We want a battery-powered pickleball launcher for people who practise alone and for club coaches. It aims itself and throws drills down a court. It's a middle-priced product, about 3,000 a year. Balls are the normal outdoor ones, 74 mm and 26 g. I want up to 75 of them on board (2 kg), thrown at up to 75 km/h, about 20 a minute. It has to aim 20° to either side and from flat up to a 40° lob, and be on its new aim before the next ball goes. A session lasts two hours.

One person takes it from the car to the court, so 10 kg at most without balls. Packed, it should fit in 350 x 450 mm and 600 mm high. In use, nobody should have to lift balls over more than 900 mm. Courts and driveways slope and people bump into things, so a full machine must survive being leaned 15°. It lives outdoors in sun and dust, but not in rain. The player should be able to read its settings from a few steps away and hear prompts. This is the basic version; leave a place at the front for a camera and somewhere for its electronics, which we'll sell later.

We already buy a 25.2 V, 2 A charger with a 5.5 x 2.5 mm plug, so use that. Nothing may move while it charges, and one switch must stop everything. We assemble and test in-house. Outside we have the usual moulders, sheet-metal and machine shops, casters, gear, spring and rubber suppliers, board assemblers and parts distributors.

**Design reasoning**

**What one ball asks for**

75 km/h is 20.8 m/s, so a 26 g ball leaves with ½ × 0.026 × 20.8² = 5.6 J. At 20 balls a minute that is under 2 W. Power isn't the difficulty; surface speed and a steady aim are.

A single wheel against a fixed plate makes the ball roll, so the ball leaves at half the wheel's surface speed. A 100 mm wheel would need about 8,000 rpm, and every ball would carry heavy spin. Two counter-rotating 100 mm wheels at 6,000 rpm run at 31 m/s. That allows a third for slip, and a speed difference between them sets the spin. I take two wheels.

The charger fixes a six-cell lithium pack, 21.6 V nominal. A 360 rpm/V outrunner then idles at 7,776 rpm, which leaves room above 6,000. One sits inside each hub and drives it directly, with no belt. The gap between the wheels is 68 mm, so the treads and ball give 3 mm a side. The treads are EPDM, cured onto glass-filled nylon hubs. At speed each of the 18 T-ribs inside the rubber holds about 0.17 kg / 18 × 628² × 0.044 m = 165 N, so I don't rely on the bond alone.

Both motors bolt to one 4 mm aluminium cheek. The other cheek is 3 mm, and four 85 mm standoffs tie them. Flat laser-cut plates suit 3,000 a year and need no tool.

**Aiming**

I could swing only the head inside a fixed body. The slot lies about 190 mm ahead of the turning axis, so 20° each way moves the ball 69 mm to each side. The slot would have to be over 210 mm wide in a 268 mm body. Instead the whole body turns on a 200 x 150 mm ball ring, and the slot stays 92 to 96 mm wide. All the electrics ride on the body, so no slip ring is needed.

Ten kilograms at a radius of about 0.12 m is 0.14 kg m². Reaching 60°/s in 0.1 s takes 1.5 N m. A NEMA 17 stepper through 18 and 216 teeth (12:1) gives 3 N m rated. The range is ±25°.

Tilt is harder than the head's weight suggests. The weight, about 1.7 kg some 35 mm off the axis, asks only 0.6 N m. But the wheels grip the ball over about 45 mm, so the mean push is 5.6 J / 0.045 m = 125 N, and its line passes 32 mm below the tilt axis. That is 4 N m for a few milliseconds. The same stepper at 5:1 would hold about 2 N m, with its current always on, and could slip. A worm gearmotor locks itself, so I use one with 20 and 100 teeth. It lifts with 2 N m at 30°/s and holds its angle without current. The shock puts 4 / 0.05 = 80 N on an acetal tooth 8 mm wide, and 0.8 N m on a gearbox rated at 0.5; both need a life test. The gearbox's overload stays open: either the head's inertia is shown to take up the excess, or a stronger gearbox has to go in before release. The head turns on two stainless trunnions in 6000 bearings, from -2° to 48°.

**One ball at a time**

A funnel narrowed to one ball will bridge. I let the balls settle on a disc with four 78 mm pockets, turning over a single 80 mm drop hole. Three flexible TPU fingers over the hole hold back the next ball. The neck above is only three to four balls wide and can still bridge, so a sprung wire tine turns with the disc.

Dragging a pocket under the full 20 N pile, at a friction of 0.3 and 65 mm radius, takes 0.4 N m. The worm gearmotor is rated 2.5 N m, and the spare works a wedged ball loose; on overcurrent it reverses. At 46°/s it offers 30 pockets a minute. Below the hole, a curved scoop turns the fall forward onto the lower wheel, which draws the ball into the nip.

**Tall in use, short in the car**

75 balls occupy 15.9 litres solid. The store needs about twice that, which puts its top at 794 mm. A fixed store breaks the 600 mm limit. A lift-off one would need a plug for the display cable and could be left behind. So the hopper folds: four lower walls hinge on the rim and four upper walls on those. The lower hinges stand at 448, 457 and 471 mm, so the walls stack when folded. Coiled pins run with friction in one leaf, and sprung prongs keep the upper walls upright.

For the lean, I put 8 kg at about 250 mm and the balls at 600 mm, which gives a centre of mass at 320 mm. Feet 127 mm from the middle tip at 21°. Slid in by 40 mm they stand at 96 mm and tip at 17°, too close to 15° for comfort. Hence four outriggers that slide in the base.

**Frame, skin and wiring**

The load runs from the glass-filled nylon feeder bowl through two ribbed PC-ABS uprights to a ribbed deck, the ring and the base. At this volume moulding pays for these large ribbed shapes, and it puts bosses, hinges and snaps in the same shot. It asks for draft, even walls of 2 to 3 mm and radii at the rib roots. The front, rear and side covers are ASA, for the sun, and the shoulders PC-ABS. The lower shells are frosted PC and the hopper walls light-stabilised PP-GF30. Trunnions, motor seats and the feed hub are turned; the pinions are hobbed brass.

The side grips are at most 6 mm deep, and 9.3 kg can slip from such a hold. So a soft TPU handle lies in each side panel's recess. Its two screws pass through the panel into the upright. The weight lies near the turning axis, only 5 mm behind the front screw, so I count on that one for its side's whole 9.3 × 9.81 / 2 = 46 N. It bends out for the hand and lies flat again in the car.

The pack slides in low at the rear. The main switch and the charging socket's break contact sit in series in the gate circuit of one MOSFET, so either cuts every drive. Wheel leads pass grommets and clips on the cheek and hang in a loop for the tilt. The display cable crosses the front hinge with slack. The front carries a blank cover where a camera can go, and the right side a bay with a connector board.

**Building and opening it**

The base, ring and deck come first. The left upright follows, then the finished head, then the right upright over its trunnion. Feeder and display wall go on while their plugs can be reached. Then come the shells, which the front covers snap together, the side panels and their handles, the remaining walls and the pack. The battery door has two screws. Changing a wheel means taking off covers, feeder, right upright and right cheek: a workshop job, and the price of a narrow body.

**Check against the brief**

- 75 km/h: to be tested. Surface speed is there; slip, and speed on a nearly empty pack, are not proven.
- 20 balls a minute: I expect about 85% of pockets to fill, so some 26 a minute; to be tested.
- 75 balls, 2 kg: the structure is sized for 20 N. The hopper and neck hold about 30 litres, so 75 balls need 53% packing between walls only four balls apart. It may take fewer, and the walls would then have to grow; to be tested.
- Aim: met, ±25° and -2° to 48°. A 40° move takes about 0.8 s in pan and 1.3 s in tilt, within the 2 s from one pocket to the next.
- Two hours: 21.6 V × 5.2 Ah = 112 Wh allows 56 W on average; to be tested.
- 10 kg: the budget is 8 kg, but the pieces add up to nearer 9.3 kg. That leaves 0.7 kg for the cables and the boards' components, which those pieces don't include, for the brakes, and for the sensors named below; to be weighed.
- Packed size: met, about 280 x 392 mm and 530 mm high. Filling height: met, 794 mm.
- 15° lean: met by calculation, 21° with the outriggers out.
- Sun and dust: weathering to be tested, first on the PC-ABS shoulders and display frame. The skirt sheds grit, but there are no seals, so ring, gears and bearings need a dust test.
- Display, prompts and camera space: provided. Legibility and loudness to be tested.
- Charger and single switch: the plug fits, and plug or switch cuts every drive, unless the MOSFET fails shorted; a second cut-off for that case has to be worked out. Once cut off, the wheels coast to rest; how long that takes is to be tested. That misses the brief: both wheels need a brake that acts by itself when the supply is cut. Its kind, and how quickly it must stop them, have to be worked out.
- Middle price: not costed; that has to be done before any mould is ordered. The number of moulds is the main risk.

Weak spots that remain: a hand can still reach the wheels through the slot, because the ball's path must stay open. So sensors have to spot anyone who comes near from any side, take no notice of the balls, and cut the wheels' supply early enough for them to stand before a hand arrives. How near is too near depends on the brakes, and is to be tested. Above about 42° the lower tread runs 3 to 5 mm behind the slot's sill, and a hard push there makes it rub, so the sill must be made stiffer. That gap can draw in a finger, and so can the wider one at lower tilts, about 6 mm at 40°. So the sensors have to cover the sill too. At full tilt an occasional ball may stay behind until the head is lowered. A hopper may still bridge now and then. Feeding trials must settle how scoop and tine are to change against both. Lifting by the handles needs a trial: their openings are 86 mm wide, which is close for a large hand. Their middle also lies 38.5 mm behind the turning axis, so the machine may hang nose down. If the trial bears this out, the handles need to be longer and sit further forward, and the grilles there have to make room.

The brakes, the sensors, the second cut-off and the stiffer sill aren't in the model that follows yet, and all of them hold up its release, as does the tilt gearbox's overload.

design.py (build123d, millimetres) builds the pieces and their assembly, and ends with product, the parts list, where each made piece names the folder of its shop programs. Its other words: bodies: what moves as one, the first standing still; joins: how the copies of a body hold; joints: a tree, each at 0 in the pose drawn; stops: copies that meet at the end of a range; couples: gears, screws, belts and cables; followers: pushed along until they touch; cables: drawn only; order: each copy with the way it comes from, and how far; show: about six seconds of the product at work; bends: pressed aside as the other moves; limbs: a latch, tab or flap that bends as part of its piece; carries: the load of its use; yearly: how many are made in a year; spec: the ratings, loads, sizes and flows of such a product; drives: what moves each axis; tools: tool points with their payload. Part 1 of 4:

FILE: design.py
"""Pickleball launcher: base on four outriggers, turning body, tilting two-wheel head, star feeder and folding hopper."""
import functools
import math
from bisect import bisect
from itertools import accumulate

from build123d import *


BALL = 74
WALL, COVER_T = 2.5, 2.2  # mouldings; shoulders, side panels and doors
DRAFT = 1.0  # degrees
RIB_DRAFT = 0.6
SHUT_OFF = 4  # degrees, of edges along which a mould's halves meet
CORNER_R, ROOT_R = 1.2, 0.8  # inside corners between walls, and at the roots of ribs and bosses
RIB = 1.6  # root of a rib
PRESS, GLUE, SLIP = 0.08, 0.1, 0.02  # on the diameter of a moulded seat; of a turned fit
SEAM = 0.3  # gap between neighbouring covers
PILOT = {2.2: 1.7, 2.9: 2.3, 3.5: 2.8, 4.2: 3.3, 4.8: 3.8}  # holes for thread-forming screws
CLEAR = {2.2: 2.6, 2.9: 3.3, 3: 3.4, 3.5: 3.9, 4: 4.5, 4.2: 4.6}
BOSS = {2.2: 5, 2.9: 6.4, 3.5: 7.4, 4.2: 8.6}
SIDES = (1, -1)  # right (+x), left

# Body: height, half width, front, rear
SKIN = [(42, 134, 195, 196), (60, 134, 195, 195), (90, 134, 195, 188), (130, 134, 194, 176), (170, 134, 193, 166), (230, 134, 192, 163), (290, 134, 188, 167),
        (338, 134, 183, 173), (378, 133, 173, 176), (403, 130, 165, 176), (420, 127, 156, 174), (435, 122, 142, 169), (448, 116, 124, 160), (466, 107, 96, 138)]
SKIRT = (26, 126, 185, 186)  # the chamfer under the first row
FULL = 3.5  # how square the body's plan is
SKIRT_Z, SPRUE_FLAT_X = 31, 133.7
LOWER = [(-260, SKIRT_Z), (260, SKIRT_Z), (260, 402), (80, 366), (-70, 305), (-260, 279)]  # side view of the frosted shells' share of the body
PANEL = [(-82, 119, 8), (-51, 88, 8), (108, 88, 10), (108, 370, 12), (-30, 350, 14), (-82, 303, 10)]
RECESS = [(-69, 227, 4), (96, 227, 6), (96, 355, 8), (-28, 337, 10), (-69, 299, 8)]
RECESS_X, RAMP_Y = 120.5, (-69, -18)  # floor of recess and module bay; the ramp that carries the grille
GRILLE = [(-62, 297), (-62, 240), (-56, 234), (-46, 234), (-21, 257), (-21, 319), (-27, 324)]
GRILLE_PITCH, GRILLE_HOLE, GRILLE_STEP = 4.6, 2.6, 0.4
DOOR = [(-71, 132, 4), (-39, 101, 4), (96, 101, 8), (96, 216, 8), (-71, 216, 8)]
DOOR_SCREWS = [(-63, 206), (87, 206)]  # the rear one
DOOR_RESTS = [(-34, 110), (87, 110)]
DOOR_NOTCH = (4, 45, 212)
RIB_Y, RIB_Z = (-5, 72), (80, 122, 196, 244, 318)  # ribs of the uprights
PANEL_SCREWS = [(y, z) for y in RIB_Y for z in RIB_Z[1:3]]
HANDLE_AT, HANDLE_HOLE, HANDLE, HANDLE_T = (38.5, RIB_Z[3]), 43.5, (53, -11, 88), 6  # handles in the recesses: middle between the screws, way from there to a screw; half width, lower and upper edge; thickness
HANDLE_SCREWS = [(HANDLE_AT[0] + way * HANDLE_HOLE, HANDLE_AT[1]) for way in SIDES]
GRIP = [(-24, 411, 4), (-15, 405, 4), (54, 415, 6), (72, 449, 4), (-21, 446, 4)]
GRIP_X = ((408, 124.5), (448, 114))  # height and x of the grip's floor
BLISTER, BLISTER_H = [(30, 86), (66, 86, 16), (87, 110, 20), (87, 208, 20), (66, 228, 16), (30, 228)], 1.2
BEZEL = [(0, 72.3), (61, 73, 26), (59, 366, 36), (0, 366.7)]  # right half
MOUTH = [(0, 84.3), (48, 85, 20), (46, 349, 26), (0, 349.7)]
BEZEL_DEEP = 15
TOE = [(0, 20), (58, 20), (58, 62, 12), (0, 62.7)]
TOE_PROUD = 1
PLATE = [(0, 374.3), (56, 375, 8), (56, 470), (0, 470)]
PAD_AT, PAD_LEAN, PAD = (-171, 410), 11, (88, 41, 13)  # camera pad: middle of its face, lean, face
BLANK, DIMPLE = (79, 34, 10), (49, 429, 10, 1.1)  # dimples beside the pad: x, z, radius of the ball that forms them, depth
HOOK_X, HOOK_L, HOOK_BARB = 28, 9, 0.8
POD = [(0, 333.3), (84, 334, 14), (84, 416, 6), (72, 428, 6), (0, 428.7)]
POD_Y, POD_FACE, POD_SCREW_Z, POD_EAR_X = 151, 186, 389, 94
SWITCH_AT, SOCKET_AT, SWITCH_PANEL = (40, 385), (-40, 385), 2
HATCH = [(0, 20), (95, 20), (95, 118, 10), (0, 118.9)]  # battery door, which also uncovers the power board's plugs
TABS = {"bezel": [(60.7, 105), (59.6, 270), (59.2, 324)], "toe": [(58, 46)], "plate": [(56, 396)]}  # edge and height of the tabs that the shells' forks hold
TAB_W, TAB_OUT, TAB_T, TAB_LAP = 8, 7, 2.4, 2.5
TAB_HEEL, TAB_BARB = 3, (4, 2, 1.4)  # the barb on a tab's back: from the cover's edge to its catch; width, length, height
CLASP, CLASP_PLAY = (10, 1.2), 0.2  # the sprung back of a fork, whose window takes that barb: width, thickness at its tip
CLASP_TIP, CLASP_ROOT, CLASP_SLIT = 6, 7.5, 1.2  # its tip and its root, on either side of the cover's edge; the slit that frees it
SHELL_TABS, SHOULDER_TABS = TABS["toe"] + TABS["bezel"][:2], TABS["bezel"][2:] + TABS["plate"]
SEAM_SCREW_Z, SEAM_SUNK = (160, 295), 3.5  # screws across the shells' rear seam: heights, depth under the skin
SEAM_WELL, SEAM_FLOOR = (6.2, 1.8, 2.5), {1: 7.5, -1: 2.5}  # their wells: width, wall, corner; floors for thread and head
GATE_POST = 2  # on the blank cover's back, in the camera's opening, where the gate's vestige stands free
GATE_TAB = (10, 2.2, 5.5)  # behind a cover's lower edge, where the gate's vestige stands free of the shells: width, thickness, depth under the skin
NECK_EDGE = [(-138, 432), (-136, 426.5), (-132, 425.3), (-126, 425), (-120, 425.5), (-112, 427.5), (-104, 431), (-95, 436), (-85, 441), (-75, 445),
             (-65, 449.5), (-55, 454.5), (-45, 458), (-35, 460), (-20, 461), (0, 461), (20, 461), (40, 460.5), (60, 458.5), (70, 456), (80, 452), (90, 447.5), (108, 439.5),
             (116, 435.5), (124, 432.5), (132, 431), (138, 431.5), (143, 433.5), (147, 437), (150, 444)]  # side view of the shoulder's upper edge, a land 0.7 wide
LUG_W = 14
SHELL_LUGS = [(-72, 288, -1, 0), (-72, RIB_Z[3], -1, 0), (RIB_Y[0], 98, 0, -1), (RIB_Y[1], 98, 0, -1), (98, 150, 1, 0), (98, 290, 1, 0)]  # screw and the way to the shell
SHOULDER_LUGS = [(RIB_Y[0], 338, 0, 1), (RIB_Y[1], 350, 0, 1)]

# Base
BASE_Z, BASE_TOP, BASE_T, BASE_SPRUE = 9, 28, 2.2, (18, 0)
BASE_PLAN = ((117, 175, 176), (128, 186, 187))  # bottom, top
SKID = (113.6, 116, -50, 26, 2)  # the step under each side: from x to x, from y to y, depth
FOOT_AT, FOOT_D, FOOT_H = (127, 164), 20, 10
ARM_ANGLE = 50  # from the fore and aft line
ARM_W, ARM_Z, ARM_H, ARM_TIP, ARM_TAIL = 37, 8, 12, 19, 101
ARM_PIN, ARM_TRAVEL, ARM_WEB = 78, 40, 3
RACE = (200, 175, 150, 8)  # turntable ring: outside, between the rings, inside, height
RACE_Z, RACE_OUTER_R, RACE_INNER_R, RACE_PLAY = 24.5, 94, 81, 0.2
BASE_RIBS, BASE_RIB_T = (-80, -45, 0, 45, 80), 1.9  # they run fore and aft
DECK_Z, DECK_T, DECK_RIB_X, DECK_RIB_H, DECK_RIB_T = 33.5, 2.2, 51, 16, 1.9  # the head dips between the two long ribs
DECK_WINDOWS = [[(-44, -5, 4), (-44, -48, 4), (-22, -64, 6), (22, -64, 6), (44, -48, 4), (44, -5, 4), (12, -5, 2), (8, -12, 4), (-8, -12, 4), (-12, -5, 2)], [(-44, 14, 4), (44, 14, 4), (44, 43, 4), (-44, 43, 4)]]
DECK_TOP = DECK_Z + DECK_T
POST_D, POST_Z, POST_PLAY = 11, 14.2, 0.8
MODULE, BACKLASH, GEAR_W = 1, 0.3, 8
PINION_HUB, PAN_SET_Z, TILT_FLAT = (14, 5.5), -2.2, 72  # the tilt pinion's set screw lies in the arc that never meshes
PAN_TEETH, PAN_PINION, PAN_RANGE, PAN_ANGLE, PAN_LEAD_IN = 216, 18, 25, 53, 1  # the stepper stands at the right rear, outside the ring
PAN_R, PAN_ARC = MODULE * (PAN_TEETH + PAN_PINION) / 2, PAN_RANGE + 6
PAN_EAR, PAN_PEG = (105, PAN_ARC + 4), (103.3, 3)  # the sector's screws: radius and angle; its dowel: radius and diameter
STOP_R, STOP_D, HOME_AT = 55, 12, (0, 55)
NEMA = (42.3, 40, 31, 22, 5, 24)  # NEMA 17: side, length, holes, pilot, shaft, its length

# Chassis
UPRIGHT_X, UPRIGHT_RIB = 112, 7
UPRIGHT = [(-100, DECK_TOP, 4), (106, DECK_TOP, 4), (106, 397.8, 4), (78, 397.8, 4), (58, 346), (-45, 346), (-62, 397.8, 4), (-88, 397.8, 4), (-100, 340, 8)]
UPRIGHT_FEET, FOOT_LUG, FOOT_SCREW_Z = (-78, 8, 86), (14, 9, 12.5), DECK_TOP + 8  # the deck's lugs: places; length, width, height
UPRIGHT_WINDOWS, WINDOW_WEB = [(85, 117), (142, 188), (206, 239), (249, 313)], 6  # heights, between the two upright ribs; distance from those
HARNESS_CLIPS = [(92, 345), (92, 262)]  # on the left upright
HORNS, HORN_X, HORN_Z = (-69, 85), 99, 398
TOWER, TOWER_X, TOWER_T = [(-96, 62, 8), (-36, 62, 8), (-36, 232, 22), (-96, 232, 22)], 58, 3
TOWER_WINDOW = (112, 32, 60, 8)  # low in the left tower, which carries no motor: middle, width, height, corner
SPEAKER_AT, SPEAKER = (-41, 278), (40, 37, 33, 18)  # frame, cut-out, holes, depth
BOARD_AT, BOARD_SIZE, BOARD_HOLES, BOARD_X, PCB = (34, 165), (124, 110), (114, 100), 98, 1.6
BOARD_RESTS = [(BOARD_AT[0], BOARD_AT[1] + way * 33) for way in SIDES]  # posts behind the plugs
SPREADER_T, GAP_PAD, GAP_PAD_Y, BOARD_SPACER = 1.5, (100, 20, 1), 24, (9, 4.3, 0.8)  # the pad lies under the bridges, squeezed by a fifth
SPREADER_WINDOWS = [(0, 45, 96, 14), (0, -43, 96, 18)]  # room for the connectors' legs
SMALL_BOARD, SMALL_HOLES = (32, 18), 24
PACK, PACK_AT, PACK_PLAY = (114, 40, 68), (0, 145, 74.5), 1.2  # 6S2P of 18650 cells; play on each side, for a sleeve that varies by 1
CRADLE_Y, CRADLE_FOOT, CRADLE_SEAT, HATCH_SCREW = 170, (72, 161), DECK_TOP + 7, (64, PACK_AT[2])
PACK_FACE, PACK_UNDER, CRADLE_WALL, PACK_PAD = PACK_AT[1] - PACK[1] / 2, PACK_AT[2] - PACK[2] / 2, 2.2, (80, 30, 3)  # the foam pad is 4 thick when free
CRADLE_FLOOR, CRADLE_RAIL, PACK_LEAD = PACK_FACE - PACK_PAD[2], 0.3, (158, 92)
PACK_STRIP, PACK_STRIP_Y = (40, 10, 2), PACK_FACE + 7  # foam on the pack's sides and top, which the cradle squeezes
POWER_BOARD, POWER_HOLES, POWER_AT = (40, 58), (32, 50), (-82, 121, 53)

# Head: y backward along the ball's line, z toward the upper wheel, origin on the tilt axis
TILT_AT, TILT_POSE, TILT_RANGE = (-66, 210), 45, (-2, 48)  # at 48 degrees the ball clears the slot by 8
NIP = (10, -32)
WHEEL_D, WHEEL_W, HUB_D, WHEEL_GAP = 100, 52, 76, 68
WHEELS = [(NIP[0], NIP[1] + way * (WHEEL_D + WHEEL_GAP) / 2) for way in (-1, 1)]  # lower, upper
CHEEK_X, CHEEK_T, WEB_T = 42.5, {1: 3, -1: 4}, 3  # the left cheek carries the motors
OUTSIDE = {side: CHEEK_X + CHEEK_T[side] for side in SIDES}
MOTOR, MOTOR_SHAFT = (57, 27, 25), (8, 13, 6, 24)  # 5010 outrunner: bell, height, base holes; its shaft and length, its thread and whole length
KEY, KEY_SUNK, KEYWAY = (2, 10), 1.2, 1  # DIN 6885 A: side and length, depth in the shaft and in the bush
BUSH, BUSH_GROOVE, BUSH_Z = (16, 14), (14, 2), -3  # moulded into the hub: diameter and length, its groove, its face on the bell
ANCHORS, ANCHOR = 18, (44, 2, 7, 4.3, 6)  # T-ribs in the tread: length, neck, head, heights of the head over the rim
RIM_KEY = 1.7  # height of the six keys on the hub's rim
SEAT_D, SEAT_L, SPIGOT = 39, CHEEK_X + BUSH_Z - MOTOR[1], (14, 2.5)
GUARD = [(-33.5, 44), (44, 44), (25, 60), (-23, 60)]  # side view: toward the nip, ahead of the wheel's axis
GUARD_W, GUARD_SCREWS, GUARD_RIDGE, GUARD_EYE = (17, 33, 35), (10, 28), (11, 0.8), (23, -25.5, 2.5)
LOUVRES, LOUVRE = (-13, 2, 17), (7, 27, 8, 2, 2.5)  # places of the slots; from x to x, length and depth of the ramp, slot
SCOOP_AT, SCOOP_R, SCOOP_ARC, SCOOP_SCREWS = (NIP[0] + 15, NIP[1] + 112), 120 + BALL / 2, (9, 92), (23, 50.5)  # it leads the ball onto the lower wheel, which draws it into the nip
SCOOP_BOSS_R = SCOOP_R + 7.5
SPACERS = [(NIP[0] + 58, WHEELS[0][1] - 22), (NIP[0] - 30, WHEELS[1][1] + 52), (NIP[0] + 66, WHEELS[0][1] + 32), (NIP[0] + 10, WHEELS[1][1] + 57)]  # all clear of the ball's fall and rebound
LEADS, LEAD_HOLES = ([(y + r, z + way * r) for (y, z), way in zip(WHEELS, SIDES)] for r in (18.7, 20))  # motor leads and their grommets
LEAD_WAYS, GROMMET, CLIP_HOLE, CLIP_HIGH = [(0, 1), (1, 0)], (16, 12, 8, 2), 4.8, 7
CLIPS = [(y + 19 * dy, z + 19 * dz) for (y, z), (dy, dz) in zip(LEADS, LEAD_WAYS)]
CHEEK = [(-10, -142, 16), (77, -148, 9), (96, -81, 10), (165, -28, 6), (156, -13, 6), (68, -60, 8), (56, -10, 20), (56, 40, 30), (26, 117, 8), (-30, 110, 6), (-22, 70, 20),
         (-41, 48, 6), (-41, 18, 6), (-12, -16, 10), (-12, -58, 10), (-41, -82, 6), (-41, -112, 6)]
CHEEK_WINDOWS = [[(-22, -108, 6), (-2, -130, 8), (54, -134, 8), (62, -98, 8), (52, -68, 8), (0, -68, 8), (-22, -88, 6)], [(-22, 20, 6), (44, 20, 8), (44, 38, 18), (20, 100, 8), (-12, 96, 6), (-8, 66, 8), (-22, 44, 6)]]  # right cheek
TRUNNION, END_PLAY = (14, 10 - SLIP, 23), CHEEK_T[-1] - CHEEK_T[1]  # shoulder, journal, length from the cheek; a wave washer fills the play on the right, a shim on the left
BEARING = (10, 26, 8)  # 6000
CIRCLIP, CIRCLIP_LUG, CIRCLIP_GROOVE = (1, 1.8, 2.4), (3, 3.3, 1.5), (9.6, 1.1)  # DIN 471 10 x 1: thickness, width, gap; a lug's width, height and hole; its groove
RETAINER_R, RETAINER_ANGLE = 17.5, 30  # the screw whose washer keeps a bearing in its seat
TILT_TEETH, TILT_PINION, SECTOR_ARC = 100, 20, (-102, -33)
TILT_R = MODULE * (TILT_TEETH + TILT_PINION) / 2
SECTOR_SCREWS = [(r * math.cos(math.radians(a)), r * math.sin(math.radians(a))) for r, a in ((38, -92), (38, -67.5), (38, -43))]
BUFFERS = [(TILT_AT[0] + 23 * math.cos(math.radians(a)), TILT_AT[1] + 23 * math.sin(math.radians(a))) for a in (-166, -14)]
ANGLE_BOARD_X, SIDE_LEAD = 73, {1: (-20, 66), -1: (-24, 100)}
SPEAKER_BOX = [(-66, 252), (-16, 252), (-16, 330), (-36, 330), (-66, 305)]
BOX_TIE = ((-72, 288), (-66, 288))  # ties the shell's boss to the box
BOX_RIBS, BOX_BOSSES = [((-72, 288), (-16, 288)), ((-60, 244), (-60, 310)), ((-29, 252), (-29, 330))], [(-60, 310), (-60, 244)]  # on the left, where the box is empty
# worm gearmotors: gearbox length, width, height, shaft to far end, motor, its length, shaft, its length, across the flat, bush, holes along, across, thread
TILT_MOTOR = (46, 32, 25, 14.5, 24.4, 31, 6, 14, 5.5, 10, 33, 18, 3)
FEED_MOTOR = (58, 40, 33, 18, 31.5, 52, 8, 15, 7, 13, 48, 30, 4)

# Feeder bowl
RIM_Z, NECK = 462, (110, -138, 151, 40)  # half width, front, rear, corner
FUNNEL_Z, FLOOR_Z, BOWL_Y, BOWL_R = (402, 422), 350, 10, 106
POCKET_R, POCKET_D, DISC_R, DISC_Z = 65, 78, 103, 412.5  # a ball that rides on the disc has its middle 23 above the separator, and rolls over it
POCKET_WALL, DISC_CONE_R = (FLOOR_Z + 35, 2.1), 18  # lower edge and root of a pocket's wall; the cone that carries the plate
AGITATOR_WIRE, AGITATOR_COIL, AGITATOR_EYE = 2.5, (9, 7, 2.8), (6, 290)  # coil: radius, whole turns, pitch; the eye at each end: radius, angle
AGITATOR_FOOT, AGITATOR_LEG, AGITATOR_LEAN, AGITATOR_WAY = 32, 94, 30, 45  # the leg leans out over one arm of the disc, the foot lies on the opposite one
AGITATOR_BOSS, AGITATOR_PINCH, AGITATOR_LUGS = 8, 0.1, (18, 24, 4.9)  # boss under the plate; the eye over the boss's end; lugs beside the foot: from, to, apart
CHUTE_D, CHUTE_Z, BARRIER_Z = 81, 310, 325
FEED_HUB, FEED_HUB_Z, FEED_HUB_R, FEED_SET_Z = (24, 12), FLOOR_Z + 1, 8.5, 5.5  # diameter and height; screws for the disc; set screw
SEPARATOR_Z, SEPARATOR_T, SEPARATOR_SEAT, SEPARATOR_SCREWS = FLOOR_Z + BALL + 1.5, 6, 3, [(x, 132) for x in (-25, 25)]
FINGERS, FINGER_L = [(24, 19), (0, 0), (-24, -19)], 88  # x at root and tip
INDEX_R, INDEX_ANGLE, MAGNET = 80, 225, (6, 3)
LEAD_WAY, LEAD_WAY_D = (40, -118), 16  # the display cable's plug passes the funnel here

# Hopper. A wall's own frame: x along its hinge, y up, z outward, origin on the hinge
HOPPER_Y, PANEL_T, FACE_T = 8, 7, 2.3
GROOVE_PITCH, GROOVE_W, GROOVE_DEEP = 12.75, 2.4, 1.0
KNUCKLE_R, HINGE_GAP, LUG_R, LUG_CHEEK, EAR_CHEEK, FORK_CHEEK = 5, 5.5, 6, 3, 4.5, 3.6  # FORK: the lug's cheek between those of the ear
PIN_D, PIN_FAST, PIN_RUNS, PIN_MOUTH = 4.1, 4, 4.06, 0.5  # a coiled pin as fitted; its holes, both 4 H12, the tighter one anchors it; their lead-in
TOP_HINGE_Z, UPPER_H = 636.4, 157.5
SIDE_PIN_X, SIDE_PIN_Z, SIDE_LEAN, SIDE_SET = 126, {1: 457, -1: 448}, 3, 6  # SET: from the pin to the wall's inner face
SIDE_LUG, SIDE_KNUCKLE, LUG_TOP, GUSSET_Y, SIDE_LIP = (85, 96.5), (97, 111), 5, 16, (82, 3.5)
END_PIN_Y, END_PIN_Z, END_SET = {-1: -126, 1: 148}, 471, 11  # front, rear
END_LUG, END_KNUCKLE, END_FOOT = (68, 79.5), (80, 94), -8.7
LOWER_KNUCKLES, UPPER_KNUCKLES = [(78, 100), (12.4, 21.7), (0, 7.4)], [(56, 77.7), (22, 34)]
LATCH_TOP, LATCH_NOTCH, PRONG_X = 12.5, (11.3, 14.5), (8.7, 11)  # the middle knuckle's tab, the notch that takes it, and the sprung prong on each side
BARB_Y, BARB = 9.4, [(0, 4.8), (0.85, 4.2), (0.85, 3.8), (0, 1.8)]  # it snaps behind the upper wall's face
TONGUE, TONGUE_SLIT = (55, 64.5, -4.6, 19), 1.2  # sprung tongues in the lower end walls: from x to x, tip, root
NOSE = [(-4.6, 0), (-2.6, 1.1), (-1.9, 1.1), (-1.2, 0)]  # on a tongue's inner face
CATCH_X, CATCH = (58, 61), [(12.3, -9), (14.4, -1.7), (15.45, -1.1), (15.45, -0.3), (13, 3.8), (1.5, 4)]  # the rim's tooth that the nose snaps under: outward and up from the pin
FINGER_POCKET = (74, 27, 18, 4.3, 6.5)  # width, height, middle under the top, depth, ramp
END_H = TOP_HINGE_Z - END_PIN_Z
END_WALL = [(0, END_FOOT), (96, END_FOOT), (127, 23), (127, 137), (102, END_H - HINGE_GAP), (0, END_H - HINGE_GAP)]
REAR_WALL = [(0, END_FOOT), (104, END_FOOT), (104, 2), (127, 28), (127, 147), (115, END_H - HINGE_GAP), (0, END_H - HINGE_GAP)]
WALL_RIBS = {"side": (12, 33, 50, 66), "end": (12, 33, 52, 113), "upper": (20.4, 38, 102)}
SPINE_Y, SPINE_W, UPPER_SPINE_W = (30, 130), (4.5, 2.4), (2.4, RIB)  # ribs from hinge to hinge: two heights, the widths there, and the places there
SPINES = {"side": [(82.5, 79.5), (92, 89), (99.5, 98.5), (109, 109)], "end": [(69.3, 66), (75.8, 73), (82.5, 79.8), (91.5, 89), (101.5, 98.5)], "upper": [(x, x) for x in (57.4, 66.9, 76.2)]}
WINDOW, WINDOW_Y, WINDOW_T, MASK_T, DISPLAY_Z = (147, 122, 13), 75, 2, 1.2, 33.2
MASK_GATE_ROOM = 0.5  # the light grid stands back from its seat above and below, for the gate's vestige
DOTS, DOT_PITCH, DOT = (16, 13), 7.75, 4.6
LED_BOARD, LED_HOLES, LED_Z = (164, 128), (154, 90), 23.6
DISPLAY_SCREWS = [(side * x, WINDOW_Y + y) for side in SIDES for x, y in ((96.3, -38), (94.2, 38), (42.5, 69))]
MODULE_AT = (33, 155)  # connector board in the module bay
MODULE_SCREWS, MODULE_LEAD = [(MODULE_AT[0] + way * SMALL_HOLES / 2, MODULE_AT[1]) for way in (-1, 1)], (MODULE_AT[0], MODULE_AT[1] + 22)
ANGLE_BOARD, ANGLE_HOLES, BUFFER = (48, 20), 40, (14, 10, 8)  # rubber sleeve: outside, bore, length

# Where the plugs sit on the boards
MAIN_PLUGS = {"speaker": (42, 46), "display": (28, 46), "index": (13, 46), "module": (-3, 46), "feed": (-17, 46), "receiver": (-29, 46), "emitter": (-41, 46),
              "tilt": (42, -46), "angle": (28, -46), "pan": (11, -46), "home": (-5, -46), "link": (-22, -46), "supply": (-42, -46)}
WHEEL_PLUGS = {"lower": (-28, 45), "upper": (28, 45), "battery": (0, -43), "main": (36, -43), "link": (-34, -43)}
POWER_PLUGS = {"pack": (0, 20), "wheel": (0, -20), "pod": (-13, 0)}
HALL_PLUG, ANGLE_PLUG, MODULE_PLUG, DISPLAY_PLUG = (0, 3.6), (10, 0), (0, 3.6), (LEAD_WAY[0], -52)


# ---- Outlines and drafted features

def tan(degrees):
    return math.tan(math.radians(degrees))


def polar(r, degrees, about=(0, 0)):
    return about[0] + r * math.cos(math.radians(degrees)), about[1] + r * math.sin(math.radians(degrees))


def both(half):
    """A whole outline from its right half, which runs upward from the middle line and back to it."""
    left = [(-c[0], *c[1:]) for c in half[::-1] if c[0]]
    ends = [c for c, near in ((half[0], half[1]), (half[-1], half[-2])) if not c[0] and c[1] == near[1]]
    return [c for c in half if c not in ends] + left


def rect(x, y, w, h, r=0):
    return [(x + a * w / 2, y + b * h / 2, r) for a, b in ((-1, -1), (1, -1), (1, 1), (-1, 1))]


def span(x0, x1, y0, y1, r=0):
    return rect((x0 + x1) / 2, (y0 + y1) / 2, abs(x1 - x0), abs(y1 - y0), r)


def strip(a, b, width):
    a, b = Vector(*a), Vector(*b)
    across = (b - a).normalized().cross(Vector(0, 0, width / 2))
    return [(p.X, p.Y) for p in (a + across, b + across, b - across, a - across)]


def edges_of(corners, inset=0.0, z=0.0):
    """Lines and arcs through corners (x, y, radius), anticlockwise, moved inward by inset."""
    if sum(a[0] * b[1] - a[1] * b[0] for a, b in zip(corners, corners[1:] + corners[:1])) < 0:
        corners = corners[::-1]
    points, turns, left = [Vector(c[0], c[1], z) for c in corners], [], lambda v: Vector(-v.Y, v.X)
    for k, c in enumerate(corners):
        come, go = (points[k] - points[k - 1]).normalized(), (points[(k + 1) % len(points)] - points[k]).normalized()
        apex, bend = points[k] + (left(come) + left(go)) * (inset / (1 + come.dot(go))), math.atan2(come.cross(go).Z, come.dot(go))
        r = max(c[2] - math.copysign(1, bend) * inset, 0.3) if len(c) > 2 and c[2] else 0
        reach = r * math.tan(abs(bend) / 2)
        turns.append((apex - come * reach, apex + (go - come).normalized() * (r / math.cos(bend / 2) - r) if r else None, apex + go * reach))
    edges = []
    for (start, middle, end), following in zip(turns, turns[1:] + turns[:1]):
        if middle is not None:
            edges.append(Edge.make_three_point_arc(start, middle, end))
        edges.append(Edge.make_line(end, following[0]))
    return edges


def outline(corners, inset=0.0, z=0.0):
    return Wire(edges_of(corners, inset, z))


def shape(corners, inset=0.0):
    return Face(outline(corners, inset))


def stack(corners, levels, on=Plane.XY):
    """A solid through one outline at several (height, inset)."""
    return on * Solid.make_loft([outline(corners, inset, z) for z, inset in levels], ruled=True)


def prism(corners, z0, z1, draft=0.0, inset=0.0, on=Plane.XY):
    """The outline from z0 to z1; it narrows on the way by its draft."""
    if draft:
        return stack(corners, [(z0, inset), (z1, inset + abs(z1 - z0) * tan(draft))], on)
    return on * Solid.extrude(Face(outline(corners, inset, z0)), (0, 0, z1 - z0))


def peg(at, z0, z1, d, draft=0.0, on=Plane.XY):
    """A round boss or hole, d across at z0."""
    place, tall = Plane((*at, z0), x_dir=(1, 0, 0), z_dir=(0, 0, z1 - z0)), abs(z1 - z0)
    return on * (Solid.make_cone(d / 2, d / 2 - tall * tan(draft), tall, place) if draft else Solid.make_cylinder(d / 2, tall, place))


def rib(a, b, z0, z1, root=RIB, on=Plane.XY):
    return prism(strip(a, b, root), z0, z1, RIB_DRAFT, on=on)


def boss(at, root, tip, screw, on=Plane.XY):
    """A screw boss, of its nominal size at the tip."""
    return peg(at, tip, root, BOSS[screw], -RIB_DRAFT, on)


def pilot(at, mouth, end, screw, on=Plane.XY):
    """A deep screw hole, cored by a tapered pin from its mouth; of its nominal size half way."""
    return peg(at, mouth, end, PILOT[screw] + abs(end - mouth) * tan(RIB_DRAFT), RIB_DRAFT, on)


def block(x0, x1, y0, y1, z0, z1):
    return prism(span(x0, x1, y0, y1), z0, z1)


def turned(profile):
    """A solid of revolution about z from (radius, z) corners."""
    return Solid.revolve(Plane.XZ * shape(profile), 360, Axis.Z)


def inside_corners(part):
    """The edges at which two faces meet in a sharp hollow."""
    sides, found = {}, []
    for face in part.faces():
        for edge in face.edges():
            sides.setdefault(edge, []).append(face)
    for edge, faces in sides.items():
        one, other = (face.normal_at(edge @ 0.5) for face in (faces[0], faces[-1]))
        if one.dot(other) < 0.7 and one.cross(other).dot(edge % 0.5) < 0:
            found.append(edge)
    return found


def lying(shapes, level, on=Plane.XY):
    """Those of the edges or faces that lie flat at a level."""
    return [s for s in shapes if all(abs(edge.position_at(t).dot(on.z_dir) - level) < 0.01 for edge in s.edges() for t in (0, 0.5))]


def roots(part, *levels, on=Plane.XY):
    """The inside corners round the floors at those levels, and those that rise from them. A floor too small for a radius is left out."""
    floors = [face for level in levels for face in lying(part.faces(), level, on) if face.area > 0.8 * ROOT_R * face.outer_wire().length]
    feet = {vertex for face in floors for vertex in face.vertices()}
    return [edge for edge in inside_corners(part) if not feet.isdisjoint(edge.vertices())]


def planed(solid):
    """A lofted solid with its flat sides as true planes, so that the radii against them are true cylinders."""
    straight = lambda edge: edge.length - (edge @ 1 - edge @ 0).length < 1e-6
    flat = lambda face: Face(Wire.make_polygon([edge @ 0 for edge in face.outer_wire().order_edges()]))
    return Solid(Shell([flat(face) if all(map(straight, face.edges())) else face for face in solid.faces()])).fix()


def eased(solid, level, radius, on=Plane.XY):
    """A solid with the rim of one end rounded."""
    solid = planed(solid)
    return solid.fillet(radius, lying(solid.edges(), level, on))


def teeth(count, first=0, last=None):
    """Involute teeth at 20 degrees; tooth 0 is centred on +x."""
    pitch = MODULE * count / 2
    base, root, tip = pitch * math.cos(math.radians(20)), pitch - 1.25 * MODULE, pitch + MODULE
    involute = lambda r: math.tan(a := math.acos(min(base / r, 1))) - a
    half = lambda r: math.degrees((math.pi * MODULE / 2 - BACKLASH / 2) / (2 * pitch) + involute(pitch) - involute(r))
    foot, edges = max(base, root), []
    for k in range(first, count if last is None else last + 1):
        point = lambda r, way, k=k: polar(r, k * 360 / count + way * half(r))
        flank = lambda way: [point(r, way) for r in (foot, pitch, tip)]
        edges += [Edge.make_line(point(root, -1), point(foot, -1))] if foot > root else []
        edges += [Edge.make_three_point_arc(*flank(-1)), Edge.make_line(point(tip, -1), point(tip, 1)), Edge.make_three_point_arc(*flank(1)[::-1])]
        edges += [Edge.make_line(point(foot, 1), point(root, 1))] if foot > root else []
        if k != last:
            edges.append(Edge.make_line(point(root, 1), point(root, -1, k + 1)))
    return edges


# ---- The body's skin

def skin_row(z):
    """Half width, front and rear at height z, on curves through SKIN that never overshoot."""
    if z < SKIN[0][0]:
        share = (z - SKIRT[0]) / (SKIN[0][0] - SKIRT[0])
        return [a + (b - a) * share for a, b in zip(SKIRT[1:], SKIN[0][1:])]
    rates = [[(v - u) / (b[0] - a[0]) for u, v in zip(a[1:], b[1:])] for a, b in zip(SKIN, SKIN[1:])]
    slopes = [rates[0], *([2 * p * q / (p + q) if p * q > 0 else 0 for p, q in zip(a, b)] for a, b in zip(rates, rates[1:])), rates[-1]]
    k = min(bisect([row[0] for row in SKIN], z), len(SKIN) - 1) - 1
    h = SKIN[k + 1][0] - SKIN[k][0]
    t = (z - SKIN[k][0]) / h
    return [(1 + 2 * t) * (1 - t) ** 2 * a + t * (1 - t) ** 2 * h * p + t * t * (3 - 2 * t) * b + t * t * (t - 1) * h * q for a, b, p, q in zip(SKIN[k][1:], SKIN[k + 1][1:], slopes[k], slopes[k + 1])]


def inset_row(z, inset):
    above = max(z, SKIN[0][0])
    return [v - inset * math.hypot(1, (b - a) / 2) for v, a, b in zip(skin_row(z), skin_row(above), skin_row(above + 2))]


def skin_y(x, z, way, inset=0.0):
    """How far the front (way -1) or the rear (1) lies from the pan axis."""
    row = inset_row(z, inset)
    return (row[1 if way < 0 else 2] - abs(x) * tan(DRAFT)) * (1 - abs(x / row[0]) ** FULL) ** (1 / FULL)


def skin_x(y, z):
    half, front, rear = skin_row(z)
    return half * (1 - abs(y / ((front if y < 0 else rear) - half * tan(DRAFT))) ** FULL) ** (1 / FULL)


def flank(half, front, rear, z):
    """The right half of a plan outline, front to rear, leaning in from the middle line by the draft."""
    fine = []
    for k in range(601):
        across, along = math.sin(k * math.pi / 600), -math.cos(k * math.pi / 600)
        x = half * abs(across) ** (2 / FULL) * (0 < k < 600)
        fine.append(Vector(x, math.copysign(((front if along < 0 else rear) - x * tan(DRAFT)) * abs(along) ** (2 / FULL), along), z))
    run = [0, *accumulate((b - a).length for a, b in zip(fine, fine[1:]))]
    spots = [(bisect(run, s := run[-1] * k / 18) - 1, s) for k in range(1, 18)]
    points = [fine[0], *(fine[i] + (fine[i + 1] - fine[i]) * ((s - run[i]) / (run[i + 1] - run[i])) for i, s in spots), fine[-1]]
    return Edge.make_spline(points, [Vector(way, tan(DRAFT)).normalized() * (run[-1] / 18) for way in (1, -1)], parameters=list(range(19)), scale=False)


def plan(half, front, rear, z, beyond=None):
    """A whole plan outline, or its right half closed at x = -beyond."""
    right = flank(half, front, rear, z)
    if beyond is None:
        return Wire([right, right.mirror(Plane.YZ)])
    back = [right @ 1, *([Vector(-beyond, rear, z), Vector(-beyond, -front, z)] if beyond else []), right @ 0]
    return Wire([right, *(Edge.make_line(a, b) for a, b in zip(back, back[1:]))])


@functools.cache
def skin(inset=0.0, beyond=None):
    """The body as a solid, inset from its outer face."""
    low, high = SKIN[0][0], SKIN[-1][0] - 2
    sections = [plan(*inset_row(z, inset), z, beyond) for z in (low + (high - low) * k / 30 for k in range(31))]
    trunk = Solid.make_loft(sections)
    skirt = Solid.make_loft([plan(*inset_row(SKIRT[0] - inset, inset), SKIRT[0] - inset, beyond), sections[0]], ruled=True)
    inner = lambda face: face.bounding_box().size.Z < 0.01 and abs(face.center().Z - low) < 0.01
    return Solid(Shell([face for face in (*trunk.faces(), *skirt.faces()) if not inner(face)])).fix()


def front_prism(half, inset=0.0, way=-1, near=100):
    """What lies behind an outline of the front view (way -1) or the rear view (1)."""
    return prism(both(half), -way * near, -way * 220, inset=inset, on=Plane.XZ)


def neck(inset=0.0):
    half, front, rear, corner = NECK
    return span(-half + inset, half - inset, front + inset, rear - inset, corner - inset)


def neck_opening():
    half, front, rear, corner = NECK
    return prism(both([(0, front - 1.6), (half + 0.4, front - 0.4, corner), (half + 0.4, rear + 0.4, corner), (0, rear + 1.6)]), FUNNEL_Z[1] - 3, 500)


def lower_share(grown=0.0):
    return stack(LOWER, [(-10, -grown), (190, 200 * tan(RIB_DRAFT) - grown)], Plane.YZ)


def panel_opening(start):
    return stack(PANEL, [(start, (134 - start) * tan(DRAFT)), (200, -66 * tan(DRAFT))], Plane.YZ)


def front_openings():
    return [front_prism(BEZEL), front_prism(TOE), front_prism(PLATE), front_prism(POD, way=1), front_prism(HATCH, way=1)]


def tab_depth(edge, z):
    """How far in front of the pan axis a cover's tab begins."""
    return min(skin_y(edge + TAB_OUT + 1, z + d, -1, WALL) for d in (-TAB_W / 2, TAB_W / 2)) - 2


def tabs(cover, side):
    """Legs and feet by which the shells hold a front cover. Their barbs tie the body's halves together."""
    (wide, long, high), found = TAB_BARB, []
    barb = planed(Solid.make_loft([outline(span(0, side * reach, -wide / 2, wide / 2), 0, -level) for reach, level in ((long, 0), (0.2, high))], ruled=True))
    for edge, z in TABS[cover]:
        depth, sections = tab_depth(edge, z), []
        for level in (z - TAB_W / 2, z + TAB_W / 2):
            root, back = skin_y(edge, level, -1) - 0.8, depth - TAB_T
            corners = [(edge - 3.4, -root), (edge - SEAM - 0.1, -root), (edge - SEAM + 0.05, -depth), (edge + TAB_OUT, -depth), (edge + TAB_OUT, -back), (edge - TAB_HEEL, -back)]
            sections.append(outline([(side * x, y) for x, y in corners], 0, level))
        notch = block(side * (edge + TAB_OUT - TAB_LAP), side * 100, -220, 0, z - 1.1, z + 1.1)  # straddles the fork's web
        found += [Solid.make_loft(sections, ruled=True) - notch, Pos(side * (edge - TAB_HEEL), -back, z) * (Plane.XZ * barb)]
    return found


def forks(places):
    """Ribs inside a shell whose slots take those tabs."""
    found = []
    for edge, z in places:
        back = TAB_T - tab_depth(edge, z)
        web = prism(span(-220, back + 1, z - 0.8, z + 0.8), edge + 1, 110, -RIB_DRAFT, on=Plane.YZ)
        slots = ((TAB_T + 0.15, TAB_OUT - TAB_LAP + 0.3), (CLASP_SLIT, CLASP_ROOT))
        found.append(web.cut(*(prism(span(back - wide, back + 2, z - 5, z + 5), edge + deep, edge, -RIB_DRAFT, on=Plane.YZ) for wide, deep in slots)))
    return found


def clasp_window(edge, z):
    """It is cored from the front, through the cover's opening."""
    wide, long, _ = TAB_BARB
    return prism(rect(edge - TAB_HEEL - CLASP_PLAY + long / 2, z, long, wide + 4 * CLASP_PLAY), tab_depth(edge, z) - TAB_T - 2, 220, -RIB_DRAFT, on=Plane.XZ)


def clasps(places):
    """The sprung backs of the forks. They keep the tabs from rocking, and snap over their barbs; a finger through the slot lifts them off."""
    (wide, thick), found = CLASP, []
    for edge, z in places:
        tip, face = edge - CLASP_TIP, TAB_T + CLASP_PLAY - tab_depth(edge, z)
        blade = prism(span(face, face + thick, z - wide / 2, z + wide / 2), tip, 110, -RIB_DRAFT, on=Plane.YZ) & skin(COVER_T / 2, 2)
        lead_in = prism([(tip - 1, face - 0.5), (tip + 2, face - 0.5), (tip - 1, face + 1)], z - wide, z + wide)
        found.append(blade.cut(lead_in, clasp_window(edge, z)))
    return found


def lugs(places):
    """Feet that reach into the side opening and are screwed to an upright."""
    found = []
    for y, z, dy, dz in places:
        reach = 12.5 if dz <= 0 else 19.5 if y < 0 else 18.5
        plan_at = lambda lean, back: strip((y - (6 + lean) * dy, z - (6 + lean) * dz), (y + (reach + back) * dy, z + (reach + back) * dz), LUG_W + 2 * lean)
        found.append(Plane.YZ * Solid.make_loft([outline(plan_at(out * tan(SHUT_OFF), out * tan(RIB_DRAFT)), 0, UPRIGHT_X + out) for out in (0, 28)], ruled=True))
    return found


def gate_tab_plan(cover):
    """The gate's tab from above. It tapers toward the rear."""
    (wide, _, deep), face = GATE_TAB, skin_y(0, cover[0][1], -1)
    return both([(0, 1.4 - face), (wide / 2 + 1, 1.4 - face), (wide / 2, deep - face), (0, deep - face)])


def gate_tab(cover):
    low = cover[0][1] + SEAM - 0.02
    return prism(gate_tab_plan(cover), low, low + GATE_TAB[1])


def handed(part, side):
    return part if side > 0 else mirror(part, Plane.YZ)


# ---- Shells and covers, in the frame of the body: origin on the floor, on the pan axis

def grip(inset):
    (z0, x0), (z1, x1) = GRIP_X
    floor = lambda z: x0 + (x1 - x0) * (z - z0) / (z1 - z0) - inset
    bank = prism([(floor(380), 380), (150, 380), (150, 470), (floor(470), 470)], -100, 100, on=Plane.XZ)
    return stack(GRIP, [(108, 5 - inset), (136, -2 - inset)], Plane.YZ) & bank


def draped(corners, inset, depth=None, y=None):
    """An outline of the front view, laid on the skin and sunk by depth, or flat at y."""
    laid = lambda p: Vector(p.X, y or depth - skin_y(p.X, p.Y, -1), p.Y)
    return [Edge.make_spline([laid(edge @ (k / 8)) for k in range(9)], parameters=list(range(9))) for edge in edges_of(corners, inset)]


def between(rings):
    return [Face.make_surface_from_curves(a, b) for one, other in zip(rings, rings[1:]) for a, b in zip(one, other)]


def blister():
    """The swelling beside the wheel, which runs out softly into the skin."""
    rings = [draped(BLISTER, -5, y=-140), draped(BLISTER, -5, 1), draped(BLISTER, 11, -2), draped(BLISTER, 11, y=-220)]
    return skin(-BLISTER_H, 0) & Solid(Shell([*between(rings), Face(Wire(rings[0])), Face(Wire(rings[-1]))])).fix()


SEAM_SCREWS = [(skin_y(0, z, 1, SEAM_SUNK), z) for z in SEAM_SCREW_Z]


def seam_wells(side, floor, wall=0.0):
    """Grooves that run out of the skin, for the screws that close the rear seam."""
    wide, _, corner = SEAM_WELL
    return [prism(span(y - wide / 2, y + 2 * wide, z - wide / 2, z + wide / 2, corner), side * floor, side * 110, -RIB_DRAFT, -wall, Plane.YZ) for y, z in SEAM_SCREWS]


@functools.cache
def lower_shell():
    with BuildPart() as shell:
        add(skin(0, 0))
        add(blister())
        add(skin(WALL, 2).cut(*forks(SHELL_TABS), *lugs(SHELL_LUGS), *seam_wells(1, -3, SEAM_WELL[1])), mode=Mode.SUBTRACT)
        add(lower_share(), mode=Mode.INTERSECT)
        add([*front_openings(), panel_opening(UPRIGHT_X + WALL)], mode=Mode.SUBTRACT)
        add([peg(lug[:2], UPRIGHT_X - 1, UPRIGHT_X + 4, CLEAR[3.5], on=Plane.YZ) for lug in SHELL_LUGS], mode=Mode.SUBTRACT)
        add(clasps(SHELL_TABS))
    return shell.part


def shell_half(side, hole):
    half = handed(lower_shell(), side)
    with BuildPart() as shell:
        add(half)
        add([*seam_wells(side, SEAM_FLOOR[side]), *(peg(at, -10, 10, hole, on=Plane.YZ) for at in SEAM_SCREWS)], mode=Mode.SUBTRACT)
    return shell.part


def make_right_shell():
    return shell_half(1, PILOT[2.9])


def make_left_shell():
    return shell_half(-1, CLEAR[2.9])


def lug_reliefs():
    low = SIDE_PIN_Z[-1] - LUG_R - 2
    return [prism(rect(HOPPER_Y + way * sum(SIDE_LUG) / 2, low + 30, 16, 60, 5), 100, 150, -DRAFT, on=Plane.YZ) for way in (-1, 1)]


def above_neck_edge():
    edge = Edge.make_spline([Vector(0, y, z) for y, z in NECK_EDGE])
    back = [edge @ 1, Vector(0, NECK_EDGE[-1][0], 500), Vector(0, NECK_EDGE[0][0], 500), edge @ 0]
    return Solid.extrude(Face(Wire([edge, *(Edge.make_line(a, b) for a, b in zip(back, back[1:]))])), (150, 0, 0))


@functools.cache
def shoulder():
    well = (POD_Y, POD_SCREW_Z)
    with BuildPart() as shell:
        add(skin(0, 0))
        add(skin(COVER_T, 2).cut(*forks(SHOULDER_TABS), *lugs(SHOULDER_LUGS), grip(COVER_T), peg(well, POD_EAR_X, 125, 10, -DRAFT, Plane.YZ)), mode=Mode.SUBTRACT)
        add([lower_share(SEAM) - block(UPRIGHT_X - 1, 150, RIB_Y[1] - LUG_W, RIB_Y[1] + LUG_W, RIB_Z[4], 400), block(-10, 150, -220, 220, 0, 100), grip(0), neck_opening(), *lug_reliefs()], mode=Mode.SUBTRACT)
        add(above_neck_edge(), mode=Mode.SUBTRACT)
        add([*front_openings(), panel_opening(UPRIGHT_X + WALL)], mode=Mode.SUBTRACT)
        add([peg(lug[:2], UPRIGHT_X - 1, UPRIGHT_X + 4, CLEAR[3.5], on=Plane.YZ) for lug in SHOULDER_LUGS], mode=Mode.SUBTRACT)
        add([peg(well, POD_EAR_X + 2, 130, 6, -DRAFT, Plane.YZ), peg(well, POD_EAR_X - 6, POD_EAR_X + 3, CLEAR[2.9], on=Plane.YZ)], mode=Mode.SUBTRACT)
        add(peg(well, POD_EAR_X, 80, BOSS[2.9] + 1.2, -DRAFT, Plane.YZ), mode=Mode.SUBTRACT)  # room for the rear pod's ear
        add(block(SPRUE_FLAT_X, 150, -80, 80, 300, 400), mode=Mode.SUBTRACT)  # flat for the sprue
        add(clasps(SHOULDER_TABS))
    return shell.part


def make_right_shoulder():
    return shoulder()


def make_left_shoulder():
    with BuildPart() as shell:
        add(handed(shoulder(), -1))
        add(block(-150, -80, -150, 160, SIDE_PIN_Z[-1] + LUG_TOP, 500), mode=Mode.SUBTRACT)  # the left wall folds over it
    return shell.part


def make_bezel():
    hollow = [(MOUTH, -2.5, 8.4), (MOUTH, -2.8, 7.5), (MOUTH, -3.5, 6.9)]  # the radius behind the mouth's wall
    section = [hollow[-1], (BEZEL, 2, 2.4), (BEZEL, SEAM, 2.4), (BEZEL, SEAM, -0.4), (BEZEL, 2, -0.4), (MOUTH, -0.4, 6), (MOUTH, 0, BEZEL_DEEP), (MOUTH, -2, BEZEL_DEEP), hollow[0]]
    rings = lambda corners: [draped(both(half), inset, depth) for half, inset, depth in corners]
    with BuildPart() as bezel:
        add(Solid(Shell([*between(rings(section)), *Shell.make_loft(map(Wire, rings(hollow))).faces()])).fix())
        add([*tabs("bezel", 1), *tabs("bezel", -1), gate_tab(BEZEL)])
    return bezel.part

def make_toe_cover():
    with BuildPart() as cover:
        add(skin(-TOE_PROUD) & front_prism(TOE, SEAM))
        add([skin(WALL - TOE_PROUD), block(-80, 80, -220, -90, 0, SKIRT_Z)], mode=Mode.SUBTRACT)
        add([tab for side in SIDES for tab in tabs("toe", side)])
    return cover.part


PAD_PLANE = Plane((0, *PAD_AT), x_dir=(1, 0, 0), z_dir=(0, -math.cos(math.radians(PAD_LEAN)), math.sin(math.radians(PAD_LEAN))))


def camera_pad(inset):
    face = rect(0, 0, *PAD)
    wires = [PAD_PLANE * outline(face, inset + grown, z - inset) for z, grown in ((0, 0), (-0.7, -1.2), (-2.2, -2.2))]
    return Solid.make_loft([*wires, Plane.XZ * outline(span(-54, 54, 376, 436, 18), inset, 130)], ruled=True)


def dimple(side):
    x, z, r, deep = DIMPLE
    on_skin = lambda dx, dz: Vector(side * (x + dx), -skin_y(x + dx, z + dz, -1), z + dz)
    outward = (on_skin(1, 0) - on_skin(-1, 0)).cross(on_skin(0, 1) - on_skin(0, -1)).normalized() * side
    return Pos(on_skin(0, 0) + outward * (r - deep)) * Solid.make_sphere(r)


def make_camera_plate():
    with BuildPart() as plate:
        add(skin() & front_prism(PLATE, SEAM))
        add([dimple(side) for side in SIDES], mode=Mode.SUBTRACT)
        add(camera_pad(0))
        add([skin(WALL), neck_opening()], mode=Mode.SUBTRACT)
        add(camera_pad(WALL) - prism(rect(0, 0, *BLANK), 1, -4, PAD_LEAN + 1, -2.6, PAD_PLANE), mode=Mode.SUBTRACT)
        add(prism(rect(0, 0, *BLANK), 0, -2, PAD_LEAN + 1, on=PAD_PLANE), mode=Mode.SUBTRACT)  # seat of the blank cover
        with BuildSketch(Plane.XZ.offset(-PAD_AT[0])), Locations((0, PAD_AT[1])):
            RectangleRounded(2 * HOOK_X, 18, 2)
        extrude(amount=-9, mode=Mode.SUBTRACT)  # opening for the camera module
        ledges = [prism(span(way * HOOK_X, way * (HOOK_X + 1.8), PAD_AT[1] - 8, PAD_AT[1] + 5), 2 - PAD_AT[0], -14 - PAD_AT[0], RIB_DRAFT, on=Plane.XZ) for way in SIDES]
        add([ledge & prism(rect(0, 0, *BLANK), -3, -HOOK_L, on=PAD_PLANE) for ledge in ledges])  # the blank cover's hooks catch behind these
        add([*tabs("plate", 1), *tabs("plate", -1), gate_tab(PLATE)])
    return plate.part


def make_blank_cover():
    with BuildPart() as cover:
        add(prism(rect(0, 0, *BLANK), 0, -2, PAD_LEAN + 1, SEAM))
        hook = [(-1.3, -1), (-0.1, -1), (-0.1, -HOOK_L), (HOOK_BARB - 0.1, -HOOK_L - 0.3), (HOOK_BARB - 0.1, -HOOK_L - 0.8), (-0.4, -HOOK_L - 3), (-1.1, -HOOK_L - 3)]
        taper = prism(rect(0, 0, 3 * HOOK_X, 8), -1, -HOOK_L - 3, DRAFT)
        add([prism([(way * (HOOK_X + x), z) for x, z in hook], -5, 5, on=Plane.XZ) & taper for way in SIDES])  # sloped both ways, so that the cover can be prised off
        add(peg((0, 0), -HOOK_L - 3, -1, GATE_POST, -DRAFT))
    return cover.part


def recess_walls(inset):
    return stack(RECESS, [(115, 3.5 - inset), (140, -1 - inset)], Plane.YZ)


def above_ramp(inset):
    return prism([(RECESS_X - inset, RAMP_Y[1]), (RECESS_X - inset, 120), (150, 120), (150, -90), (134 + 21 * 13.5 / 51 - inset, -90)], 200, 380)


def recess(inset):
    room = planed(recess_walls(inset)) & above_ramp(inset)
    floor, ramp = (set(face.edges()) for face in room.faces() if face.normal_at().X < -0.9)
    return room.fillet(CORNER_R + inset, [edge for edge in room.edges() if edge in floor ^ ramp])


def grille_holes():
    area, step = shape(GRILLE), GRILLE_PITCH * math.sqrt(3) / 2
    spots = [(GRILLE[0][0] + 1.5 + i * step, 235 + (j + i % 2 / 2) * GRILLE_PITCH) for i in range(11) for j in range(20)]
    return [spot for spot in spots if area.is_inside(spot)]


def door_seat(at):
    return skin_x(*at) - 5


def side_panel(bay):
    along = dict(on=Plane.YZ)
    seat = UPRIGHT_X + 2
    with BuildPart() as panel:
        add(skin(0, 0) & prism(PANEL, 100, 150, inset=0.5, **along))
        add(skin(COVER_T, 2) - recess_walls(COVER_T), mode=Mode.SUBTRACT)
        fillet(inside_corners(panel.part), CORNER_R)
        add(skin(WALL, 2) - above_ramp(COVER_T), mode=Mode.SUBTRACT)
        backs = [peg(at, UPRIGHT_X, 140, 10.5, -DRAFT, **along) for at in PANEL_SCREWS]
        if bay:
            backs += [eased(prism(DOOR, 140, RECESS_X - WALL, DRAFT, -2.4, **along), RECESS_X - WALL, CORNER_R + COVER_T, **along), *(boss(at, RECESS_X - 1, 115.5, 2.9, **along) for at in DOOR_SCREWS)]
        add([back & skin(COVER_T / 2, 2) for back in backs])
        if bay:
            fillet(inside_corners(panel.part), CORNER_R)
        add([recess(0), *(peg(at, seat, 140, 6.2, -DRAFT, **along) for at in PANEL_SCREWS), *(peg(at, 100, seat + 1, CLEAR[2.9], **along) for at in PANEL_SCREWS)], mode=Mode.SUBTRACT)
        if bay:  # module bay
            add(eased(prism(DOOR, 140, RECESS_X, DRAFT, -0.1, **along), RECESS_X, CORNER_R, **along), mode=Mode.SUBTRACT)
            add([boss(at, RECESS_X - 1, door_seat(at), 2.9, **along) for at in DOOR_SCREWS] + [peg(at, skin_x(*at) - COVER_T - 0.4, RECESS_X - 1, 3.6, -DRAFT, **along) for at in DOOR_RESTS])
            add([boss(at, RECESS_X - WALL + 1, RECESS_X - 6, 2.2, **along) for at in MODULE_SCREWS] + [boss(at, RECESS_X - 1, RECESS_X + 2, 2.2, **along) for at in MODULE_SCREWS])
            add([peg(at, 110, 140, PILOT[2.9], **along) for at in DOOR_SCREWS] + [peg(at, 110, 140, PILOT[2.2], **along) for at in MODULE_SCREWS], mode=Mode.SUBTRACT)
            add(peg(MODULE_LEAD, 110, 125, 9, **along), mode=Mode.SUBTRACT)
        add(recess(GRILLE_STEP) & prism([(*corner, 2) for corner in GRILLE], 110, 140, inset=-2, **along), mode=Mode.SUBTRACT)  # the grille lies in a shallow step
        add([peg(at, 110, 140, GRILLE_HOLE, **along) for at in grille_holes()], mode=Mode.SUBTRACT)
        add([peg(at, UPRIGHT_X, RECESS_X - 1, 9, -DRAFT, **along) for at in HANDLE_SCREWS] + [peg(at, RECESS_X - 1.5, RECESS_X + HANDLE_T, 8.7, DRAFT, **along) for at in HANDLE_SCREWS])  # posts, and collars that keep the screws from squeezing the soft handle
        add([peg(at, 110, 140, CLEAR[4.2], **along) for at in HANDLE_SCREWS], mode=Mode.SUBTRACT)
    return panel.part


def make_right_panel():
    return side_panel(True)


def make_left_panel():
    return handed(side_panel(False), -1)


def make_handle():
    """Of 90 Shore A: the hand bends its upper bar out of the recess."""
    half, low, high = HANDLE
    levels = [(0, 1.5), (1.5, 0.1), (HANDLE_T / 2, 0), (HANDLE_T - 1.5, 0.1), (HANDLE_T, 1.5)]
    with BuildPart() as handle:
        add(stack(span(-half, half, low, high, 14), levels))
        add(stack(span(10 - half, half - 10, low + 23, high - 16, 8), [(z, -inset) for z, inset in levels]), mode=Mode.SUBTRACT)
        add([peg((way * HANDLE_HOLE, 0), 0, HANDLE_T, 9) for way in SIDES], mode=Mode.SUBTRACT)
    return handle.part


def make_module_door():
    along = dict(on=Plane.YZ)
    with BuildPart() as door:
        add(skin(0, 0) & prism(DOOR, 100, 150, inset=0.4, **along))
        add(skin(COVER_T, 2).cut(*(peg(at, door_seat(at), 140, 9.4, -DRAFT, **along) for at in DOOR_SCREWS)), mode=Mode.SUBTRACT)
        add([peg(at, door_seat(at) + 2, 140, 6, -DRAFT, **along) for at in DOOR_SCREWS] + [peg(at, 110, 140, CLEAR[2.9], **along) for at in DOOR_SCREWS], mode=Mode.SUBTRACT)
        add(prism(span(DOOR_NOTCH[0], DOOR_NOTCH[1], DOOR_NOTCH[2], 225, 3), 110, 140, **along), mode=Mode.SUBTRACT)  # finger notch
    return door.part


def make_rear_pod():
    """Carries the main switch and the charging socket."""
    along, edge = dict(on=Plane.XZ), both(POD)
    with BuildPart() as pod:
        add(stack(edge, [(-POD_Y, SEAM), (3 - POD_FACE, 1), (-POD_FACE, 3.5)], Plane.XZ))
        add([peg((POD_Y, POD_SCREW_Z), side * 82, side * POD_EAR_X, BOSS[2.9], on=Plane.YZ) for side in SIDES])
        add(stack(edge, [(10 - POD_Y, SEAM + 2.1), (4 - POD_FACE, 3.4), (WALL - POD_FACE, 4.8)], Plane.XZ), mode=Mode.SUBTRACT)
        add([peg((POD_Y, POD_SCREW_Z), side * 83.5, side * 100, PILOT[2.9], on=Plane.YZ) for side in SIDES], mode=Mode.SUBTRACT)
        add([peg(SWITCH_AT, -170, -200, 23, **along), peg(SWITCH_AT, SWITCH_PANEL - POD_FACE, -170, 28, -DRAFT, **along), peg(SOCKET_AT, -170, -200, 12.2, **along)], mode=Mode.SUBTRACT)
    return pod.part


def make_battery_door():
    """Its two ribs press the pack onto the foam pad."""
    along, screws = dict(on=Plane.XZ), [(side * HATCH_SCREW[0], HATCH_SCREW[1]) for side in SIDES]
    presser = [prism(rect(x, PACK_AT[2], 1.6, 48, 0.7), -200, -PACK_AT[1] - PACK[1] / 2, RIB_DRAFT, **along) for x in (-35, 35)]
    with BuildPart() as door:
        add(skin() & front_prism(HATCH, SEAM, 1))
        add([skin(COVER_T).cut(*presser, *(peg(at, -CRADLE_Y, -200, 11, -DRAFT, **along) for at in screws)), block(-110, 110, 90, 220, 0, SKIRT_Z)], mode=Mode.SUBTRACT)
        fillet(inside_corners(door.part), ROOT_R)
        add([peg(at, -CRADLE_Y - WALL, -200, 7, -DRAFT, **along) for at in screws] + [peg(at, -160, -200, CLEAR[3.5], **along) for at in screws], mode=Mode.SUBTRACT)
    return door.part


# ---- Hopper

def side_height(side):
    """From a side wall's lower pin to its upper one."""
    return (TOP_HINGE_Z - SIDE_PIN_Z[side] + SIDE_SET * math.sin(math.radians(SIDE_LEAN))) / math.cos(math.radians(SIDE_LEAN))


def across(profile, x0, x1):
    """A (y, z) profile from x0 to x1."""
    return prism(profile, x0, x1, on=Plane.YZ)


def tray(half, inner, ribs, solid=()):
    """A wall: its face, the rim round it and upright ribs, open to the inside. solid: what the hollow leaves standing."""
    edge, face = both(half), inner + PANEL_T
    low, high = min(c[1] for c in half), max(c[1] for c in half)
    standing = [*(rib((way * x, low), (way * x, high), face, inner + 0.3) for x in ribs for way in SIDES), *solid]
    room = prism(edge, inner - 1, face - FACE_T, 2 * DRAFT, 2)
    return stack(edge, [(inner, 0), (face - 1, (PANEL_T - 1) * tan(DRAFT)), (face, 0.9)]) - room.cut(*standing)


def spines(places, inner, wide, bars=()):
    """Ribs that widen toward a wall's foot, where a hand's push bends it most. bars: the heights between which cross ribs join them."""
    stations = [(-20, 0), (SPINE_Y[0], 0), (SPINE_Y[1], 1), (200, 1)]
    edge = lambda xs, way, hand: [(way * xs[k] + hand * wide[k] / 2, y) for y, k in stations]
    plans = [edge(xs, way, 1) + edge(xs, way, -1)[::-1] for xs in places for way in SIDES] + [span(way * places[0][0], way * places[-1][0], *bar) for bar in bars for way in SIDES]
    return [prism(corners, inner + PANEL_T, inner - 2, RIB_DRAFT) for corners in plans]


def grooves(face, runs):
    return [prism(span(x - GROOVE_W / 2, x + GROOVE_W / 2, low, high), face + 0.5, face - GROOVE_DEEP, 12) for x, low, high in runs]


def knuckles(places, y, inner, reach):
    """Hinge knuckles on an axis at y that lies in the inner face. reach: the wall's side and the far side, at the outer face."""
    (root, far), found = reach, []
    way = math.copysign(1, far - root)
    for x0, x1 in places:
        for a, b in ([(-x1, x1)] if not x0 else [(x0, x1), (-x1, -x0)]):
            profile = [(y + root, inner), (y + way * KNUCKLE_R, inner), (y + far, inner + PANEL_T), (y + root, inner + PANEL_T)]
            found += [across(profile, a, b), peg((y, inner), a, b, 2 * KNUCKLE_R, on=Plane.YZ)]
    return found
